**Background**

Injection-moulding shops use take-out robots to lift finished parts from the open mould. The sprue has to come out in the same move, or it jams the next shot. The space beside the part grippers is narrow. We need a miniature pneumatic two-jaw sprue gripper that rides on the robot's end-of-arm tooling. We are a small machine shop for pneumatic tooling and expect to sell 1,500 a year.

**Goals**

- Grip sprues 2 to 4 mm thick that stand up to 1 mm off centre. The sprue is scrap and may be marked.
- Reach at least 15 mm ahead of the gripper's body, with the tips opening at least 9 mm.
- Press each side of the sprue with 15 N at 6 bar, midway along the gripping length, and hold 0.2 kg at rest.
- Close in about 25 ms.
- Grip under pressure and release when vented, on a single air line.

**Constraints**

- Size: at most 65 mm long, 25 mm wide and 12 mm thick. Mass: at most 20 g.
- Mounting: the tooling's 10 mm round split clamp, 12 mm deep and open at the back.
- Air: filtered, oiled or dry, 2.5 to 6 bar, from the robot's 3/2 valve through an M5 push-in fitting.
- Temperature: -20 to +80 °C.
- Nothing may work loose and drop into the mould.
- Worn parts must be replaceable at a bench with hand tools.
- Factory cost: at most €60, with any special tooling paid back in the first year.
- We turn and mill small parts but have no casting or moulding of our own. One fitter assembles by hand with a small press.

The designer's answer:

**What 15 N asks of a 12 mm thick gripper**

The jaws have to reach 15 mm past the body, so the middle of the grip lies about 15 mm from a pivot set 8 mm inside the nose. At 15 N that is 15 × 15.4 = 231 N mm a jaw. Something must also open the jaws when the air goes, and closing has to overcome it. I allow 90 N mm for that, so each jaw needs about 320 N mm before friction.

My first thought is one piston along the shank, driving a wedge between the jaw tails. On 12 mm tails each side needs 27 N. With a 45 degree wedge the piston must give 53 N before friction, which at 0.6 MPa is 89 mm², a bore of 10.6 mm. Even with 0.8 mm walls that is 12.2 mm thick. A slimmer wedge saves bore but adds stroke, length and friction.

Instead I lay one 10 mm bore across the body and put two pistons in it back to back, with air between them. Each gives 0.6 × 78.5 = 47.1 N straight onto its own jaw tail, 12 mm behind the pivot when closed: 565 N mm. An 8 mm bore gives 30.2 N, which I estimate leaves 14 N at the grip where a jaw is shut, 1 N short, and at 2.5 bar under 4 N before friction. The 10 mm bore fits a body 11.7 mm thick with 0.8 mm walls. The last 0.3 mm is for tolerances and anodising.

Two pistons also settle the off-centre sprue. I don't gear the jaws together, so each closes until it meets the sprue. Each can go 2 degrees past centre, about 0.5 mm at the middle tooth.

Parallel jaws would hold the sprue squarely, but they need slides. A pivot is a reamed hole and a bought dowel, which costs less. The price is that the faces lean about 7 degrees each on a 4 mm sprue, opening toward the tips. The tangent of that is 0.12, below a friction of 0.3, so the sprue isn't squeezed out.

**Jaws and pivots**

The jaws are 4 mm thick and turn on hardened 2 mm dowels, 12.6 mm apart. They swing 12.5 degrees, which opens the last tooth crests to 10.8 mm. The pin carries piston, sprue and spring together, about 90 N. In double shear that is 90 / (2 × 3.14) = 14 MPa.

The tail's thinnest part governs the jaw: 47.1 N × 3.1 mm on a section 1.55 × 4 mm is about 91 MPa, against a yield of about 500 for 7075-T6. It pulses from zero, so fatigue sees 46 MPa either way against about 160, which hard anodising may halve. The notch of the hollow corner has still to be worked in before release. A 3 mm round on the tail rolls on the flat piston face, within 0.6 mm of the piston's axis on centred sprues of 2 to 4 mm and 1 mm where a jaw is shut past centre. There it cocks the 5.1 mm long piston with about 10 N at each end, which costs some 4 N of friction. The tails lie across the bore's mouths and keep the pistons in, so there are no end caps.

**Opening without air**

A compression spring behind each piston would send the piston home but leave the jaw loose, since the piston only pushes. I want the spring on the jaws. One torsion spring round the centre, with a leg on each jaw, opens both and pushes both pistons back. It gives about 50 N mm a jaw when open and 90 when closed, or 4 to 7.5 N at the piston, against about 1.3 N of estimated seal drag. At 2.5 bar the piston makes 19.6 × 12 = 235 N mm, which still leaves 145 for seal and friction.

That low drag is why I buy a U-cup lip seal. I estimate that an O-ring tight enough to seal at its smallest cord would drag about as much as the spring returns. The U-cup is drawn as 10 x 6.8 x 2.3 mm, and I confirm that size with its maker before the piston's groove is cut.

**Keeping the seal off the slot**

The jaw slot must run into both ends of the bore, and a lip crossing its edge would be cut. With the piston at its full 3.1 mm, the lip is still 1.1 mm inside the unbroken bore. For assembly, a ramped scallop on the slot's side lets the lip pass.

The piston is acetal, because the air may be dry and aluminium on aluminium could gall. It is 9.91 mm in a 10 mm bore. From 20 to 80 °C it grows about 0.07 mm and the bore 0.01, which leaves 0.03.

**Making 1,500**

A casting die at, say, €15,000 would add €10 to each gripper in the first year, and bore, slot and pin holes would still need machining. So the body is milled from flat 7075-T6 bar, with the shank turned on it. In steel its 10 g would become 28 g, over the limit for the whole gripper. Hard anodising gives the bore and the slot a wearing surface; I cut the bore 0.025 mm over size for it. The holes for hub and pins, the jaws' included, have no such allowance, so the drawings must call for masking them.

The jaws are milled from the same alloy. They are symmetrical through their thickness, so one part serves both sides. Disc and pistons are turned, the spring is coiled from wire, and pins and seals are bought.

**Nothing loose over the mould**

I use no screws. The dowels go in from the front and stop on a lip in the back cheek. A 16.5 mm disc then covers spring and pins and is held by a hub pressed into the centre hole, with 0.018 to 0.040 mm of interference. If a dowel's fit comes out loose, lip and disc still trap it.

**Air**

The M5 port is in the shank's end, so the tube leaves through the open back of the clamp. A 1.5 mm passage leads to the middle of the bore. A stroke takes 2 × 78.5 × 2.7 = 424 mm³. In 25 ms that is about 10 m/s in the passage, so the passage shouldn't hold it up. There is no cable.

**Assembly and service**

1. Wash the body and blow out the passage.
2. Grease the seals, fit them to the pistons with lips toward the air, and push one piston into each mouth.
3. Slide in the jaws from the sides, shim the slot and press in the pins.
4. Hold the jaws open, wind the spring by 62 degrees and press it down. The pocket's flanks keep it wound until the jaws take its legs.
5. Press in the disc, cycle at 2.5 and 6 bar, and check leakage, opening and force.

For service, a punch through the centre hole drives the disc out from behind. A thin one through the 1.6 mm holes in the back drives out the pins.

**Check against the brief**

- Sprues of 2 to 4 mm, 1 mm off centre: met at the middle of the jaws. The open half-gap there is 3.5 mm against 3 needed, and a jaw can close past centre.
- Reach: met, 16.6 mm closed against 15. Tip opening: met, 10.8 mm against 9.
- 15 N at 6 bar: met on paper, to be tested. The least is where a jaw is shut, as one is on a 2 mm sprue that stands 1 mm off centre: (47.1 × 11.8 - 90) / 15.4 = 30 N before friction. I take off 5 N for seal and pivot and 3 N for the cocked piston, which leaves about 22 N.
- 0.2 kg at rest: met on paper at 6 bar. 2 × 15 × 0.3 = 9 N against 2 N. Along the shank on a 4 mm sprue, the leaning faces cut this to about 5 N. At 2.5 bar a shut jaw has (19.6 × 11.8 - 90) / 15.4 = 9.2 N before friction. With 4 N off for that, 2 × 5.2 × 0.3 = 3.1 N still holds the sprue. On a 4 mm sprue a jaw has (19.6 × 12.5 - 66) / 15.4 = 11.6 N, which along the shank leaves 2 × 7.6 × 0.18 = 2.7 N. Both are still to be tested with a 0.2 kg sprue.
- 25 ms: to be tested.
- Grip under pressure, release when vented, one line: met by the layout, with about 4 N of spring at the piston when open against about 1.3 N of seal drag. Closing at 2.5 bar is to be tested.
- Size: met, 58.7 mm long against 65, under 21 mm wide against 25 with one jaw past centre, 11.7 mm thick, and at most 12 mm with tolerances, disc and anodising. Mass: met, about 16 g against 20.
- Clamp and fitting: met, with a 10 h9 shank 15 mm long and an M5 port.
- Dry or oiled air: acetal and NBR stand mineral oil; wear in dry air isn't shown and is to be tested. -20 to +80 °C: to be tested, cold sealing above all.
- Nothing loose: no screws, pins trapped; the disc's push-out force is to be tested.
- Bench service: to be tested; I would fit a new disc each time.
- €60: not costed; machining times and purchase prices have to be added up before release. No casting dies, one jaw for both sides and bought pins and seals serve it.

Some weak spots stay open. The grip is lost if the air fails, and the sprue could then fall into the mould; I have to ask the buyer whether the robot watches the pressure. The jaws don't centre the sprue. The wall between the bore and the spring's pocket is 0.49 mm at its thinnest, and the edge at the bore's mouths is thinner still, so bodies need careful handling. As a flat strip 4 mm wide, the wall sees about 20 MPa at 6 bar. The edge is only about 0.04 mm wide and needs a smaller chamfer beside it. The spring wire reaches about 1,170 MPa when closed, so its life needs a cycling test. When the teeth meet, the closed stop is only 0.18 mm away, which leaves little over for tolerances. These have to be added up before release, and the body's closed stops cut back if they don't fit.

design.py (build123d, millimetres) builds the pieces and their assembly, and ends with product, the parts list, where each made piece names the folder of its shop programs. Its other words: bodies: what moves as one, the first standing still; joins: how the copies of a body hold; joints: a tree, each at 0 in the pose drawn; flexible: thin and springy; stops: copies that meet at the end of a range; followers: pushed along until they touch; springs: their two ends; order: each copy with the way it comes from, and how far; show: about six seconds of the product at work; stands: false if it is held, hung or bolted down; mounted: what a wall, door or bench holds; part_of: the larger machine; yearly: how many are made in a year; spec: the ratings, loads, sizes and flows of such a product; drives: what moves each axis; tools: tool points with their payload; tolerances: datums, sizes and fits that matter, by piece.

FILE: design.py
"""Miniature single-acting pneumatic sprue gripper.

Air enters the shank and drives two pistons apart in a cross bore. Each pushes the tail of one jaw outward,
which closes that jaw's tip. A torsion spring under the red disc opens the jaws when the air is vented.
x runs across the body, y along the shank (tips toward -y), z through the thickness. The jaws stand open.
"""
from math import acos, asin, atan2, cos, degrees, hypot, pi, radians, sin, tan

from build123d import *


# Body
BODY_W = 20
BODY_T = 11.7  # stays within 12 with tolerances, disc and anodising
MID = BODY_T / 2
SHOULDER_Y = 16.3
NOSE_R = 10.1
EDGE_CHAMFER = 0.6
CENTRE_HOLE_D = 6  # H7, the seat of the disc's hub
LEAD_IN, LEAD_ANGLE = 0.3, 30  # depth and slope of the lead-ins for seals, spring and hub
LEAD_SLOPE = tan(radians(LEAD_ANGLE))
EDGE_BREAK = 0.1
COAT = 0.025  # hard anodising of body and jaws; half grows outward, so a diameter changes by as much

# Shank, 10 h9 once anodised, for the tooling's 10 mm clamp, with an M5 port for a push-in fitting
SHANK_D = 9.98 - COAT
SHANK_L = 15
SHANK_CHAMFER = 0.4
SHANK_END_Y = SHOULDER_Y + SHANK_L
PORT_D, PORT_PITCH, PORT_DEPTH = 5, 0.8, 6  # ISO metric M5
PORT_DRILL_D = PORT_D - PORT_PITCH
PORT_DRILL_DEPTH = PORT_DEPTH + 3 * PORT_PITCH
PASSAGE_D = 1.5  # from the port to the middle of the bore
DRILL_POINT = 118

# Cylinder bore, fine-bored, 10 H7 once anodised. It guides the pistons over their whole length, right out to its mouths.
CYLINDER_D = 10
BORE_D = CYLINDER_D + COAT
BORE_Y = 10.5
BORE_LEAD = 0.35
RELIEF_D, RELIEF_OFFSET, RELIEF_DEPTH = 9, 0.85, 3.5  # a scallop on the slot's side only, which lets the seal's lip pass the slot's edges uncut

# Pivots: ISO 8734 dowels 2 m6 x 10, set through both cheeks onto a lip in the back, through which a punch drives them out
PIVOT_X, PIVOT_Y = 6.3, -2.3
PIN_SEAT_D = 2  # H7
PIN_D, PIN_L = PIN_SEAT_D + 0.008, 10  # the upper limit of m6
PIN_LEAD, PIN_LEAD_ANGLE, PIN_END_R = 0.35, 15, 0.16
PIVOT_HOLE_D = PIN_SEAT_D + 0.03  # greased running fit in the jaw
PIN_LEAD_IN = 0.15
PIN_LIP_D, PIN_LIP_T = 1.6, 0.5

# Jaw, about its pivot, as it lies when closed: x outward, y toward the tail
JAW_T = 4
SWING = 12.5  # from open until the teeth meet
OVERRUN = 2  # further travel to the closed stop, so that the teeth always meet first
JAW_L = 24.4  # pivot to tip
JAW_BACK = 3.9  # pivot to the outer face of the tail
JAW_TAPER = 17.8
TIP_R = 1.3
GRIP_X = 0.03 - PIVOT_X  # the crests of the teeth
JAW_HOLES = [(-2.9, -10.9, 3.5), (-3.4, -15.3, 2.5), (-3.9, -19.2, 2)]  # x, y, diameter
TAIL_CHAMFER = 0.35
TAIL_L, TAIL_R = 13.9, 0.5
HEEL_X, HEEL_Y, HEEL_R = 4.6, 12, 3  # the round that rolls on the middle of the piston's face
JAW_WAIST = 1.8  # pivot to both inner faces
TAIL_FACE_ANGLE, SEAT_FACE_ANGLE = 26, 29  # lean of the inner face of the tail, and of the spring's seat
SEAT_LEAD, SEAT_LEAD_SPAN = 0.4, (-6, -3)  # the chamfer that takes over the spring's leg, and its ends along the seat
INNER_R = 2  # hollow corners of the outline
TEETH, TOOTH_PITCH, TOOTH_DEPTH = 18, 0.96, 0.43
FIRST_GROOVE_Y = -JAW_L - 0.15
TOOTH_ROWS = 4
EDGE_GROOVE_DEPTH = 0.2

# Jaw slot, and the web left standing in it. Only two lands a side, far from the pivot, touch the jaw: its stops.
SLOT_W = JAW_T + 0.14
WEB_R = 4.5  # clears the jaws by 0.3
OPEN_LAND = 5.5  # along the jaw's inner face from the pivot; it runs on to the bore
CLOSED_LAND = (-5.3, -6.6)

# Red disc
DISC_D = 16.5
DISC_T = 0.7
DISC_HOLE_D = 5
DISC_H = 2.2  # over the hub
DISC_CHAMFER = 0.25
HUB_D, HUB_BAND = CENTRE_HOLE_D + 0.035, 0.005  # press fit, plus or minus
HUB_LEAD, HUB_LEAD_ANGLE = 0.3, 20
RECESS_D, RECESS_CHAMFER = 16.7, 0.3
RECESS_Z = BODY_T - DISC_T

# Return spring and its pocket under the disc. It gives a jaw 0.05 N m when open and 0.09 N m when closed,
# which pushes the piston home with 4 to 7.5 N against about 1.3 N of drag at the seal's lip
WIRE_D = 0.9
COIL_R, COIL_PITCH, FULL_COILS = 4.2, 1.125, 4
LEG_L, PEG_BEND_R, PEG_L = 6, 1.8, 2.65
PRELOAD = 62  # degrees that the spring is wound up with the jaws open
ARBOR_D = 7
POCKET_R, POCKET_REACH, POCKET_CORNER_R, POCKET_Z = 5, 8.1, 0.8, 4.85
POCKET_FLANK = 15  # degrees; the flanks keep the spring wound as it goes in, 0.25 outside the seats of the open jaws
POCKET_LEAD_L, POCKET_LEAD_R = 5.8, 0.3  # length of the lead-in along each flank, and the radius in which it runs out

# Piston, with a greased pneumatic lip seal 10 x 6.8 x 2.3 whose lips face the air and stay in the unbroken middle of the bore
PISTON_D = CYLINDER_D - 0.09
BOSS_D, BOSS_L = 3, 0.2  # keeps the air passage uncovered
PISTON_CHAMFER = 0.2
GROOVE_D, GROOVE_Z, GROOVE_W = 6.8, 1.1, 2.5
SEAL_H, SEAL_HEEL_H, SEAL_HEEL_GAP = 2.3, 1, 0.1
LIP_T, LIP_BEVEL, LIP_PRESS = 0.35, 0.3, 0.15  # the thin lips bend aside by LIP_PRESS; their bevels lead them into the bore
PISTON_GAP = 0.1  # from the centre plane, at rest

# Ratings. The only supply is filtered air at 2.5 to 6 bar, switched by the robot's 3/2 valve; there are no electrics.
# At 6 bar a piston gives 47 N on a 12 mm arm, which after spring, seal and friction leaves more than the 15 N asked for at the middle tooth.
# At 2.5 bar it gives 19.6 N, which still closes the jaw.
BAR = 6
GRIP_N = 15
GRAMS = 16
PAYLOAD_KG = 0.2  # held by friction at rest
STROKE_SECONDS = 0.025

UP = (Align.CENTER, Align.CENTER, Align.MIN)
DOWN = (Align.CENTER, Align.CENTER, Align.MAX)


def polar(r, angle):
    return Vector(r * cos(radians(angle)), r * sin(radians(angle)))


def in_body(point, turn=SWING):
    """Where a point of the right jaw lies in the body when the jaw has opened by that angle."""
    return Vector(PIVOT_X, PIVOT_Y) + Vector(point).rotate(Axis.Z, turn)


def on_face(angle, along, out=0):
    """A point of the jaw's inner face that leans by that angle, so far from the pivot toward the tail, and so far off the face."""
    return polar(-JAW_WAIST - out, -angle) + polar(along, 90 - angle)


def on_flank(distance, angle, y):
    """The point at y of a line that passes the origin at that distance and leans outward by that angle."""
    return Vector((distance + y * sin(radians(angle))) / cos(radians(angle)), y)


def mirrored(point):
    return Vector(-point.X, point.Y)


PIVOTS = [(PIVOT_X, PIVOT_Y), (-PIVOT_X, PIVOT_Y)]

# The tail's inner face lies on the open land, the spring's seat on the closed land, which ends in the web's rounded prow.
OPEN_FLANK = TAIL_FACE_ANGLE - SWING
OPEN_STOP = in_body(on_face(TAIL_FACE_ANGLE, OPEN_LAND))
CLOSED_STOP, PROW = (in_body(on_face(SEAT_FACE_ANGLE, along), -OVERRUN) for along in CLOSED_LAND)

# The spring's legs lean in so far that their ends bear on the seats of the open jaws.
SEAT_ANGLE = SEAT_FACE_ANGLE - SWING
SEAT_DISTANCE = Vector(PIVOT_X, PIVOT_Y).dot(polar(1, -SEAT_ANGLE)) - JAW_WAIST
LEG_ANGLE = SEAT_ANGLE - degrees(asin((SEAT_DISTANCE - WIRE_D / 2) / hypot(COIL_R, LEG_L)) - atan2(COIL_R, LEG_L))
WRAP = 360 * FULL_COILS + 180 + 2 * LEG_ANGLE
COIL_Z = POCKET_Z + WIRE_D / 2
COIL_H = COIL_PITCH * WRAP / 360
LEG_END = polar(COIL_R, -LEG_ANGLE) + polar(LEG_L, -LEG_ANGLE - 90)

HEEL = Vector(HEEL_X, HEEL_Y)
PISTON_L = in_body(HEEL).X - HEEL_R - PISTON_GAP
STROKE, FULL_STROKE = (in_body(HEEL, turn).X - in_body(HEEL).X for turn in (0, -OVERRUN))
PISTON_N = BAR / 10 * pi / 4 * CYLINDER_D**2
CROSS_GROOVES = [FIRST_GROOVE_Y + i * TOOTH_PITCH for i in range(TEETH)]
LONG_GROOVES = [(JAW_T * (i / TOOTH_ROWS - 0.5), TOOTH_DEPTH if 0 < i < TOOTH_ROWS else EDGE_GROOVE_DEPTH) for i in range(TOOTH_ROWS + 1)]  # z, depth


def web_outline(rear=BORE_Y):
    """What the slot leaves of the body, as far back as that y: a wedge round the central hole that widens into the cylinder."""
    land_end = on_flank(OPEN_STOP.dot(polar(1, -OPEN_FLANK)), OPEN_FLANK, rear)
    waist = [polar(WEB_R, degrees(atan2(stop.Y, stop.X) + way * acos(WEB_R / stop.length))) for stop, way in ((OPEN_STOP, -1), (CLOSED_STOP, 1))]
    with BuildSketch() as web:
        with BuildLine():
            Polyline((0, rear), land_end, OPEN_STOP, waist[0])
            RadiusArc(*waist, WEB_R)
            Polyline(waist[1], CLOSED_STOP, PROW)
            TangentArc(PROW, mirrored(PROW), tangent=PROW - CLOSED_STOP)
            mirror(about=Plane.YZ)
        make_face()
    return web.sketch


def pocket_outline():
    """Room for the spring's coil, and for its legs to swing."""
    side = polar(POCKET_R, -POCKET_FLANK)
    corner = side + polar((POCKET_REACH**2 - POCKET_R**2) ** 0.5, -POCKET_FLANK - 90)
    with BuildSketch() as pocket:
        with BuildLine():
            ThreePointArc(side, (0, POCKET_R), mirrored(side))
            Line(mirrored(side), mirrored(corner))
            ThreePointArc(mirrored(corner), (0, -POCKET_REACH), corner)
            Line(corner, side)
        make_face()
        fillet(pocket.vertices().sort_by(Axis.Y)[:2], POCKET_CORNER_R)
    return pocket.sketch


def pocket_lead_outline():
    """The lead-in of the pocket's rim lies POCKET_LEAD_R outside this: round the coil, and along both flanks."""
    r = POCKET_R - POCKET_LEAD_R
    side = polar(r, -POCKET_FLANK)
    end = side + polar(POCKET_LEAD_L, -POCKET_FLANK - 90)
    with BuildSketch() as lead:
        with BuildLine():
            ThreePointArc(side, (0, r), mirrored(side))
            Polyline(mirrored(side), mirrored(end), end, side)
        make_face()
    return lead.sketch


def jaw_outline():
    tip = Vector(JAW_BACK - JAW_L * tan(radians(JAW_TAPER)), -JAW_L)
    root = Vector(GRIP_X, (GRIP_X * cos(radians(SEAT_FACE_ANGLE)) + JAW_WAIST) / sin(radians(SEAT_FACE_ANGLE)))
    waist = on_face(SEAT_FACE_ANGLE, JAW_WAIST * tan(radians(TAIL_FACE_ANGLE - SEAT_FACE_ANGLE) / 2))
    with BuildSketch() as jaw:
        Polygon((GRIP_X, -JAW_L), tip, (JAW_BACK, 0), (JAW_BACK, HEEL_Y), on_flank(-JAW_WAIST, TAIL_FACE_ANGLE, HEEL_Y), waist, root, align=None)
        with Locations(HEEL):
            Circle(HEEL_R)
        with Locations((JAW_BACK, TAIL_L)):
            Rectangle(BODY_W, 3 * JAW_L, align=(Align.MAX, Align.MAX), mode=Mode.INTERSECT)
        heel_root = on_flank(-JAW_WAIST, TAIL_FACE_ANGLE, HEEL_Y - HEEL_R / 2)
        for point, radius in ((tip, TIP_R), (waist, INNER_R), (heel_root, INNER_R)):
            fillet(jaw.vertices().sort_by_distance(point)[0], radius)
        fillet(jaw.vertices().group_by(Axis.Y)[-1], TAIL_R)
    return jaw.sketch


def countersink(d, size):
    """A 45 degree lead-in, cut into a mouth at the current location."""
    Cone(d / 2, d / 2 + size, size, align=DOWN, mode=Mode.SUBTRACT)


def lead_in(d, depth):
    """A gentle lead-in, cut into a mouth or a step at the current location."""
    Cone(d / 2, d / 2 + depth * LEAD_SLOPE, depth, align=DOWN, mode=Mode.SUBTRACT)


def make_body():
    """Shank, cylinder and both cheeks in one piece."""
    front, back = Plane.XY.offset(BODY_T), Plane.XY.reverse()
    shoulder = Plane((0, SHOULDER_Y, MID), x_dir=(1, 0, 0), z_dir=(0, 1, 0))
    sides = [Plane((way * BODY_W / 2, BORE_Y, MID), z_dir=(way, 0, 0)) for way in (1, -1)]
    web, pocket, pocket_lead = web_outline(), pocket_outline(), pocket_lead_outline()
    with BuildPart() as body:
        # Chamfered block with a round nose
        with BuildSketch(shoulder) as section:
            Rectangle(BODY_W, BODY_T)
            chamfer(section.vertices(), EDGE_CHAMFER)
        extrude(amount=-SHOULDER_Y - NOSE_R - 1)
        with BuildSketch(Plane.XZ):
            Polygon((NOSE_R - EDGE_CHAMFER, 0), (BODY_W, 0), (BODY_W, BODY_T), (NOSE_R - EDGE_CHAMFER, BODY_T),
                    (NOSE_R, BODY_T - EDGE_CHAMFER), (NOSE_R, EDGE_CHAMFER), align=None)
        revolve(axis=-Axis.Z, revolution_arc=180, mode=Mode.SUBTRACT)

        # Shank
        with BuildSketch(shoulder):
            Circle(SHANK_D / 2)
        extrude(amount=SHANK_L)
        chamfer(body.edges().sort_by(Axis.Y)[-1], SHANK_CHAMFER)

        # Air port and passage
        with Locations(shoulder.offset(SHANK_L)):
            Hole(PORT_D / 2, PORT_DEPTH)
            Hole(PORT_DRILL_D / 2, PORT_DRILL_DEPTH)
            Hole(PASSAGE_D / 2, SHANK_END_Y - BORE_Y)
            countersink(PORT_D, EDGE_BREAK)
        with Locations(shoulder.offset(SHANK_L - PORT_DRILL_DEPTH)):
            Cone(0, PORT_DRILL_D / 2, PORT_DRILL_D / 2 / tan(radians(DRILL_POINT / 2)), align=DOWN, mode=Mode.SUBTRACT)

        # Cylinder bore, relieved where the slot runs into it
        with Locations(sides[0]):
            Hole(BORE_D / 2)
        with Locations(*sides):
            lead_in(BORE_D, BORE_LEAD)
        with Locations(*[Plane(side.origin - (0, RELIEF_OFFSET), z_dir=side.z_dir) for side in sides]):
            Cylinder(RELIEF_D / 2, RELIEF_DEPTH, align=DOWN, mode=Mode.SUBTRACT)
            with Locations((0, 0, -RELIEF_DEPTH)):
                lead_in(RELIEF_D - 2 * RELIEF_OFFSET, RELIEF_OFFSET / LEAD_SLOPE)

        # Jaw slot, open into both ends of the bore
        with BuildSketch(Plane.XY.offset(MID)):
            with Locations((0, BORE_Y)):
                Rectangle(2 * BODY_W, BORE_Y + 2 * NOSE_R, align=(Align.CENTER, Align.MAX))
            add(web, mode=Mode.SUBTRACT)
        extrude(amount=SLOT_W / 2, both=True, mode=Mode.SUBTRACT)

        # Recess for the disc
        with Locations(front):
            Hole(RECESS_D / 2, DISC_T)
            countersink(RECESS_D, RECESS_CHAMFER)

        # The spring's pocket and its arbor, each with a lead-in
        with BuildSketch(Plane.XY.offset(POCKET_Z)):
            add(pocket)
        extrude(amount=BODY_T, mode=Mode.SUBTRACT)
        with BuildSketch(Plane.XY.offset(RECESS_Z)):
            offset(pocket_lead, POCKET_LEAD_R + LEAD_IN * LEAD_SLOPE)
        extrude(amount=-2 * LEAD_IN, taper=LEAD_ANGLE, mode=Mode.SUBTRACT)
        with Locations((0, 0, RECESS_Z)):
            Cone(ARBOR_D / 2, ARBOR_D / 2 - LEAD_IN * LEAD_SLOPE, LEAD_IN, align=DOWN)
        with Locations((0, 0, POCKET_Z)):
            Cylinder(ARBOR_D / 2, RECESS_Z - LEAD_IN - POCKET_Z, align=UP)

        # Central hole and pin seats
        with Locations((0, 0, RECESS_Z)):
            Hole(CENTRE_HOLE_D / 2)
            lead_in(CENTRE_HOLE_D, LEAD_IN)
            with Locations(*PIVOTS):
                Hole(PIN_LIP_D / 2)
                Hole(PIN_SEAT_D / 2, RECESS_Z - PIN_LIP_T)
                countersink(PIN_SEAT_D, PIN_LEAD_IN)
        with Locations(back):
            countersink(CENTRE_HOLE_D, EDGE_BREAK)
        with Locations(*[Plane(pivot, z_dir=(0, 0, -1)) for pivot in PIVOTS]):
            countersink(PIN_LIP_D, PIN_LEAD_IN)
    return body.part


def make_jaw():
    """One piece serves both sides: the left jaw is the right one turned over."""
    outline = jaw_outline()
    with BuildPart() as jaw:
        extrude(outline, amount=JAW_T / 2, both=True)

        # Pivot and lightening holes
        for x, y, d, lead in [(0, 0, PIVOT_HOLE_D, PIN_LEAD_IN), *[(*hole, EDGE_BREAK) for hole in JAW_HOLES]]:
            with Locations((x, y)):
                Hole(d / 2)
            with Locations(*[Plane((x, y, way * JAW_T / 2), z_dir=(0, 0, way)) for way in (1, -1)]):
                countersink(d, lead)

        # Chamfers along the tail, which run out past the corner of the back
        with BuildSketch(Plane.XZ):
            with Locations((JAW_BACK, JAW_T / 2), (JAW_BACK, -JAW_T / 2)):
                RegularPolygon(TAIL_CHAMFER, 4)
        extrude(amount=JAW_L, both=True, mode=Mode.SUBTRACT)

        # Lead-in for the spring's leg on both edges of its seat
        ends = [on_face(SEAT_FACE_ANGLE, along, SEAT_LEAD) for along in SEAT_LEAD_SPAN]
        for way in (1, -1):
            with BuildSketch(Plane.XY.offset(way * JAW_T / 2)):
                SlotArc(Edge.make_line(*ends), 4 * SEAT_LEAD)
            extrude(amount=-way * 1.5 * SEAT_LEAD, taper=45, mode=Mode.SUBTRACT)

        # Pyramid teeth: crossed 90 degree grooves
        with BuildSketch():
            with Locations(*[(GRIP_X, y) for y in CROSS_GROOVES]):
                RegularPolygon(TOOTH_DEPTH, 4)
        extrude(amount=JAW_T, both=True, mode=Mode.SUBTRACT)
        with BuildSketch(Plane.XZ):
            for z, depth in LONG_GROOVES:
                with Locations((GRIP_X, z)):
                    RegularPolygon(depth, 4)
        extrude(amount=JAW_L, mode=Mode.SUBTRACT)
    return jaw.part


def make_disc():
    """Cover of the spring and the pins. Its face is at z = 0, its hub points down."""
    with BuildPart() as disc:
        Cylinder(DISC_D / 2, DISC_T, align=DOWN)
        Cylinder(HUB_D / 2, DISC_H - HUB_LEAD, align=DOWN)
        with Locations((0, 0, -DISC_H)):
            Cone(HUB_D / 2 - HUB_LEAD * tan(radians(HUB_LEAD_ANGLE)), HUB_D / 2, HUB_LEAD, align=UP)
        Hole(DISC_HOLE_D / 2)
        chamfer(disc.edges().group_by(Axis.Z)[-1], DISC_CHAMFER)
    return disc.part


def make_piston():
    """The boss is at z = 0; the flat face at the top bears on the jaw's heel."""
    with BuildPart() as piston:
        with Locations((0, 0, BOSS_L)):
            Cylinder(PISTON_D / 2, PISTON_L - BOSS_L, align=UP)
        chamfer(piston.edges().filter_by(GeomType.CIRCLE), PISTON_CHAMFER)
        Cylinder(BOSS_D / 2, BOSS_L, align=UP)
        with BuildSketch(Plane.XY.offset(GROOVE_Z)):
            Circle(PISTON_D)
            Circle(GROOVE_D / 2, mode=Mode.SUBTRACT)
        extrude(amount=GROOVE_W, mode=Mode.SUBTRACT)
    return piston.part


def make_spring():
    """Torsion spring as fitted. The lower leg bears on the right jaw; the upper one reaches down to the left jaw."""
    with BuildPart() as spring:
        with BuildLine() as wire:
            coil = add(Edge.make_helix(COIL_PITCH, COIL_H, COIL_R).rotate(Axis.Z, -LEG_ANGLE)).edges()[0]
            lower = Line(LEG_END, coil @ 0)
            upper = Line(coil @ 1, coil @ 1 + polar(LEG_L - PEG_BEND_R, LEG_ANGLE - 90))
            knee = TangentArc(upper @ 1, mirrored(LEG_END) + (0, 0, COIL_H - PEG_BEND_R), tangent=upper % 1)
            Line(knee @ 1, knee @ 1 - (0, 0, PEG_L))
        with BuildSketch(Plane(lower @ 0, z_dir=lower % 0)):
            Circle(WIRE_D / 2)
        sweep(path=wire.wire())
    return spring.part


def make_pin():
    """Hardened dowel; the lead is at z = 0."""
    with BuildPart() as pin:
        with Locations((0, 0, PIN_LEAD)):
            Cylinder(PIN_D / 2, PIN_L - PIN_LEAD, align=UP)
        fillet(pin.edges().sort_by(Axis.Z)[-1], PIN_END_R)
        Cone(PIN_D / 2 - PIN_LEAD * tan(radians(PIN_LEAD_ANGLE)), PIN_D / 2, PIN_LEAD, align=UP)
    return pin.part


def make_seal():
    """U-cup. Its heel is at z = 0 and its lips point down, drawn into the bore and the groove that they press on."""
    middle, half = (CYLINDER_D + GROOVE_D) / 4, (CYLINDER_D - GROOVE_D) / 4
    heel, crest = half - SEAL_HEEL_GAP, half + LIP_PRESS
    with BuildPart() as seal:
        with BuildSketch(Plane.XZ.shift_origin((middle, 0, 0))):
            with BuildLine():
                Polyline((0, 0), (heel, 0), (heel, -SEAL_HEEL_H), (crest, LIP_BEVEL - SEAL_H), (crest - LIP_BEVEL / 2, -SEAL_H),
                         (crest - LIP_T, -SEAL_H), (heel - LIP_T, -SEAL_HEEL_H), (0, -SEAL_HEEL_H))
                mirror(about=Plane.YZ)
            make_face()
        revolve(axis=Axis.Z)
    return seal.part


if __name__ == "__main__":
    jaw, piston, seal, pin = make_jaw(), make_piston(), make_seal(), make_pin()
    pivots = [Pos(pivot) for pivot in PIVOTS]
    in_bore = [Pos(way * PISTON_GAP, BORE_Y, MID) * Rot(0, way * 90, 0) for way in (1, -1)]
    assembly = Compound(children=[
        Pos(0, 0, 0) * make_body(),  # Body-1
        pivots[0] * Pos(0, 0, MID) * Rot(0, 0, SWING) * jaw,  # Jaw-1
        pivots[1] * Pos(0, 0, MID) * Rot(0, 180, 0) * Rot(0, 0, SWING) * jaw,  # Jaw-2
        *[place * Pos(0, 0, PIN_LIP_T) * pin for place in pivots],  # Pivot pin
        *[place * piston for place in in_bore],  # Piston
        *[place * Pos(0, 0, GROOVE_Z + GROOVE_W) * seal for place in in_bore],  # Piston seal
        Pos(0, 0, COIL_Z) * make_spring(),  # Return spring-1
        Pos(0, 0, BODY_T) * make_disc(),  # Disc-1
    ])

SIDES = [("right", 1, 1), ("left", 2, -1)]  # name, number of the copies, sign of x
GRIP_Y = CROSS_GROOVES[TEETH // 2] + TOOTH_PITCH / 2  # the rated force acts on the middle tooth
GRIP_POINT = in_body((GRIP_X, GRIP_Y))
CLOSE, OPEN = ({f"{side} piston": travel for side, _, _ in SIDES} for travel in (STROKE, 0))

product = {
    "name": "Pneumatic two-jaw sprue gripper",
    "yearly": 1500,
    "pieces": {
        "Body": {"folder": "body", "material": "aluminium 7075-T6", "finish": "#24262a anodised aluminium"},
        "Jaw": {"folder": "jaw", "material": "aluminium 7075-T6", "finish": "#24262a anodised aluminium"},
        "Disc": {"folder": "disc", "material": "aluminium 7075-T6", "finish": "#93213c anodised aluminium"},
        "Piston": {"folder": "piston", "material": "acetal (POM)", "finish": "dark grey plastic"},
        "Return spring": {"folder": "return_spring", "material": "stainless spring steel 301", "finish": "stainless steel", "flexible": True},
        "Pivot pin": {"bought": "hardened dowel pin 2 m6 x 10, steel, ISO 8734", "material": "hardened steel, 60 HRC", "finish": "ground steel", "grams": 0.25},
        "Piston seal": {"bought": f"pneumatic piston lip seal {CYLINDER_D} x {GROOVE_D} x {SEAL_H}, NBR u-cup, 10 bar", "material": "rubber NBR", "finish": "black rubber", "grams": 0.08},
    },
    "bodies": {
        "body": ["Body-1", "Disc-1", "Pivot pin-1", "Pivot pin-2"],
        **{f"{side} jaw": [f"Jaw-{n}"] for side, n, _ in SIDES},
        **{f"{side} piston": [f"Piston-{n}", f"Piston seal-{n}"] for side, n, _ in SIDES},
    },
    # The pins' m6 in H7 is a transition fit: where it comes out loose, lip and disc keep them in
    "joins": [["Pivot pin-1", "Body-1", "press"], ["Pivot pin-2", "Body-1", "press"], ["Disc-1", "Body-1", "press"]],
    # The jaws are not geared together, so that they follow a sprue that stands off centre.
    # A jaw reaches the end of its range only while the other is held back; together they end at SWING, tooth on tooth
    "joints": [
        *[{"name": f"{side} piston", "type": "slide", "on": "body", "moves": f"{side} piston", "at": [way * PISTON_L / 2, BORE_Y, MID], "axis": [way, 0, 0], "range": [0, FULL_STROKE]} for side, _, way in SIDES],
        *[{"name": f"{side} jaw", "type": "hinge", "on": "body", "moves": f"{side} jaw", "at": [way * PIVOT_X, PIVOT_Y, MID], "axis": [0, 0, -way], "range": [0, SWING + OVERRUN]} for side, _, way in SIDES],
    ],
    # Closing, the piston pushes the jaw; opening, the sprung jaw pushes the piston home
    "followers": [{"joint": f"{side} jaw", "between": [f"Jaw-{n}", f"Piston-{n}"], "toward": -1} for side, n, _ in SIDES],
    "stops": [{"joint": f"{side} jaw", "at": end, "between": [f"Jaw-{n}", "Body-1"]} for side, n, _ in SIDES for end in (0, SWING + OVERRUN)],
    # The spring's ends are not fast to these points: they press on the jaws' seats and slide a little along them
    "springs": [{"copy": "Return spring-1", "from": ["right jaw", [LEG_END.X, LEG_END.Y, COIL_Z]], "to": ["left jaw", [-LEG_END.X, LEG_END.Y, COIL_Z + COIL_H - PEG_BEND_R - PEG_L]]}],
    # Bore times pressure, before friction, and in the closing sense only
    "drives": [{"joint": f"{side} piston", "by": ["Body-1", f"Piston-{n}"], "rated": round(PISTON_N, 1), "peak": round(PISTON_N, 1), "speed": round(STROKE / STROKE_SECONDS), "brake": False} for side, n, _ in SIDES],
    # Both jaws share the payload
    "tools": [{"on": "Jaw-1", "at": [GRIP_POINT.X, GRIP_POINT.Y, MID], "payload_kg": PAYLOAD_KG}],
    "order": [
        {"put": ["Body-1"]},
        # Each seal is stretched over its piston's inner end, heel first
        *[step for side, n, way in SIDES for step in (
            {"group": f"{side} piston", "steps": [{"put": [f"Piston-{n}"]}, {"put": [f"Piston seal-{n}"], "from": [-way, 0, 0], "travel": 5}]},
            {"put": [f"@{side} piston"], "from": [way, 0, 0], "travel": 15})],
        *[{"put": [f"Jaw-{n}"], "from": [way, 0, 0], "travel": 15} for _, n, way in SIDES],
        {"put": ["Pivot pin-1", "Pivot pin-2"], "from": [0, 0, 1], "travel": 15},
        # The spring is set on the arbor's end unwound, its lower leg in the pocket. A gripper swings the upper leg, which still stands
        # clear above the body, round by the preload and presses it down, while the other holds the jaws open. The pocket's flanks
        # keep it wound until the jaws' lead-ins take over its legs. Only the straight move is given
        {"put": ["Return spring-1"], "from": [0, 0, 1], "travel": 10},
        {"put": ["Disc-1"], "from": [0, 0, 1], "travel": 10},
    ],
    "show": [{"move": CLOSE, "seconds": 1}, {"move": CLOSE, "seconds": 1}, {"move": OPEN, "seconds": 1},
             {"move": CLOSE, "seconds": 0.5}, {"move": CLOSE, "seconds": 1.5}, {"move": OPEN, "seconds": 1}],
    "tolerances": {
        "Body": {"general": "ISO 2768-fH", "datums": [[0, BORE_Y, 0], [CENTRE_HOLE_D / 2, 0, MID], [BODY_W / 2, 0, MID - SLOT_W / 2 - 1]],
                 "features": [{"at": [0, BORE_Y, MID], "d": BORE_D, "size": "H7", "ra": 0.4},
                              {"at": [SHANK_D / 2, SHOULDER_Y + SHANK_L / 2, MID], "size": "js8"},
                              {"at": [0, 0, MID], "d": CENTRE_HOLE_D, "size": "H7"},
                              *[{"at": [x, y, 2 * PIN_LIP_T], "d": PIN_SEAT_D, "size": "H7", "position": 0.05} for x, y in PIVOTS]]},
        "Jaw": {"general": "ISO 2768-fH", "datums": [[0, -JAW_L / 4, -JAW_T / 2], [PIVOT_HOLE_D / 2, 0, 0]],
                "features": [{"at": [0, 0, 0], "d": PIVOT_HOLE_D, "size": "H7"}, {"at": [0, -JAW_L / 4, JAW_T / 2], "place": 0.03}]},
        "Piston": {"general": "ISO 2768-fH", "datums": [[PISTON_D / 2, 0, PISTON_L - 1]],
                   "features": [{"at": [0, 0, PISTON_L - 1], "d": PISTON_D, "size": "h8"}, {"at": [0, 0, GROOVE_Z + GROOVE_W / 2], "d": GROOVE_D, "size": "h10"}]},
        "Disc": {"general": "ISO 2768-fH", "datums": [[(DISC_D + HUB_D) / 4, 0, -DISC_T]],
                 "features": [{"at": [HUB_D / 2, 0, -DISC_H / 2], "size": [-HUB_BAND, HUB_BAND]}]},
    },
    "stands": False,
    "mounted": ["Body-1"],
    "part_of": "end-of-arm tooling of a take-out robot",
    "spec": {
        "grams": GRAMS,
        "celsius": [-20, 80],
        "mates": [["Body-1", f"M{PORT_D}"]],
        "loads": [{"in": "Body-1", "bar": BAR}],
        # The passage ends between the pistons, and the air leaves by the port that it came in by
        "flows": [{"of": "air", "bar": BAR, "in": [0, SHANK_END_Y - 1, MID], "out": [0, BORE_Y + (BORE_D + BOSS_D) / 4, MID]}],
        "work": [{"drive": f"{side} piston", "by": "fluid", "out": f"{side} jaw", "travel": SWING + OVERRUN, "newtons": round(GRIP_N * -GRIP_Y), "rated": round(PISTON_N, 1)} for side, _, _ in SIDES],
    },
}
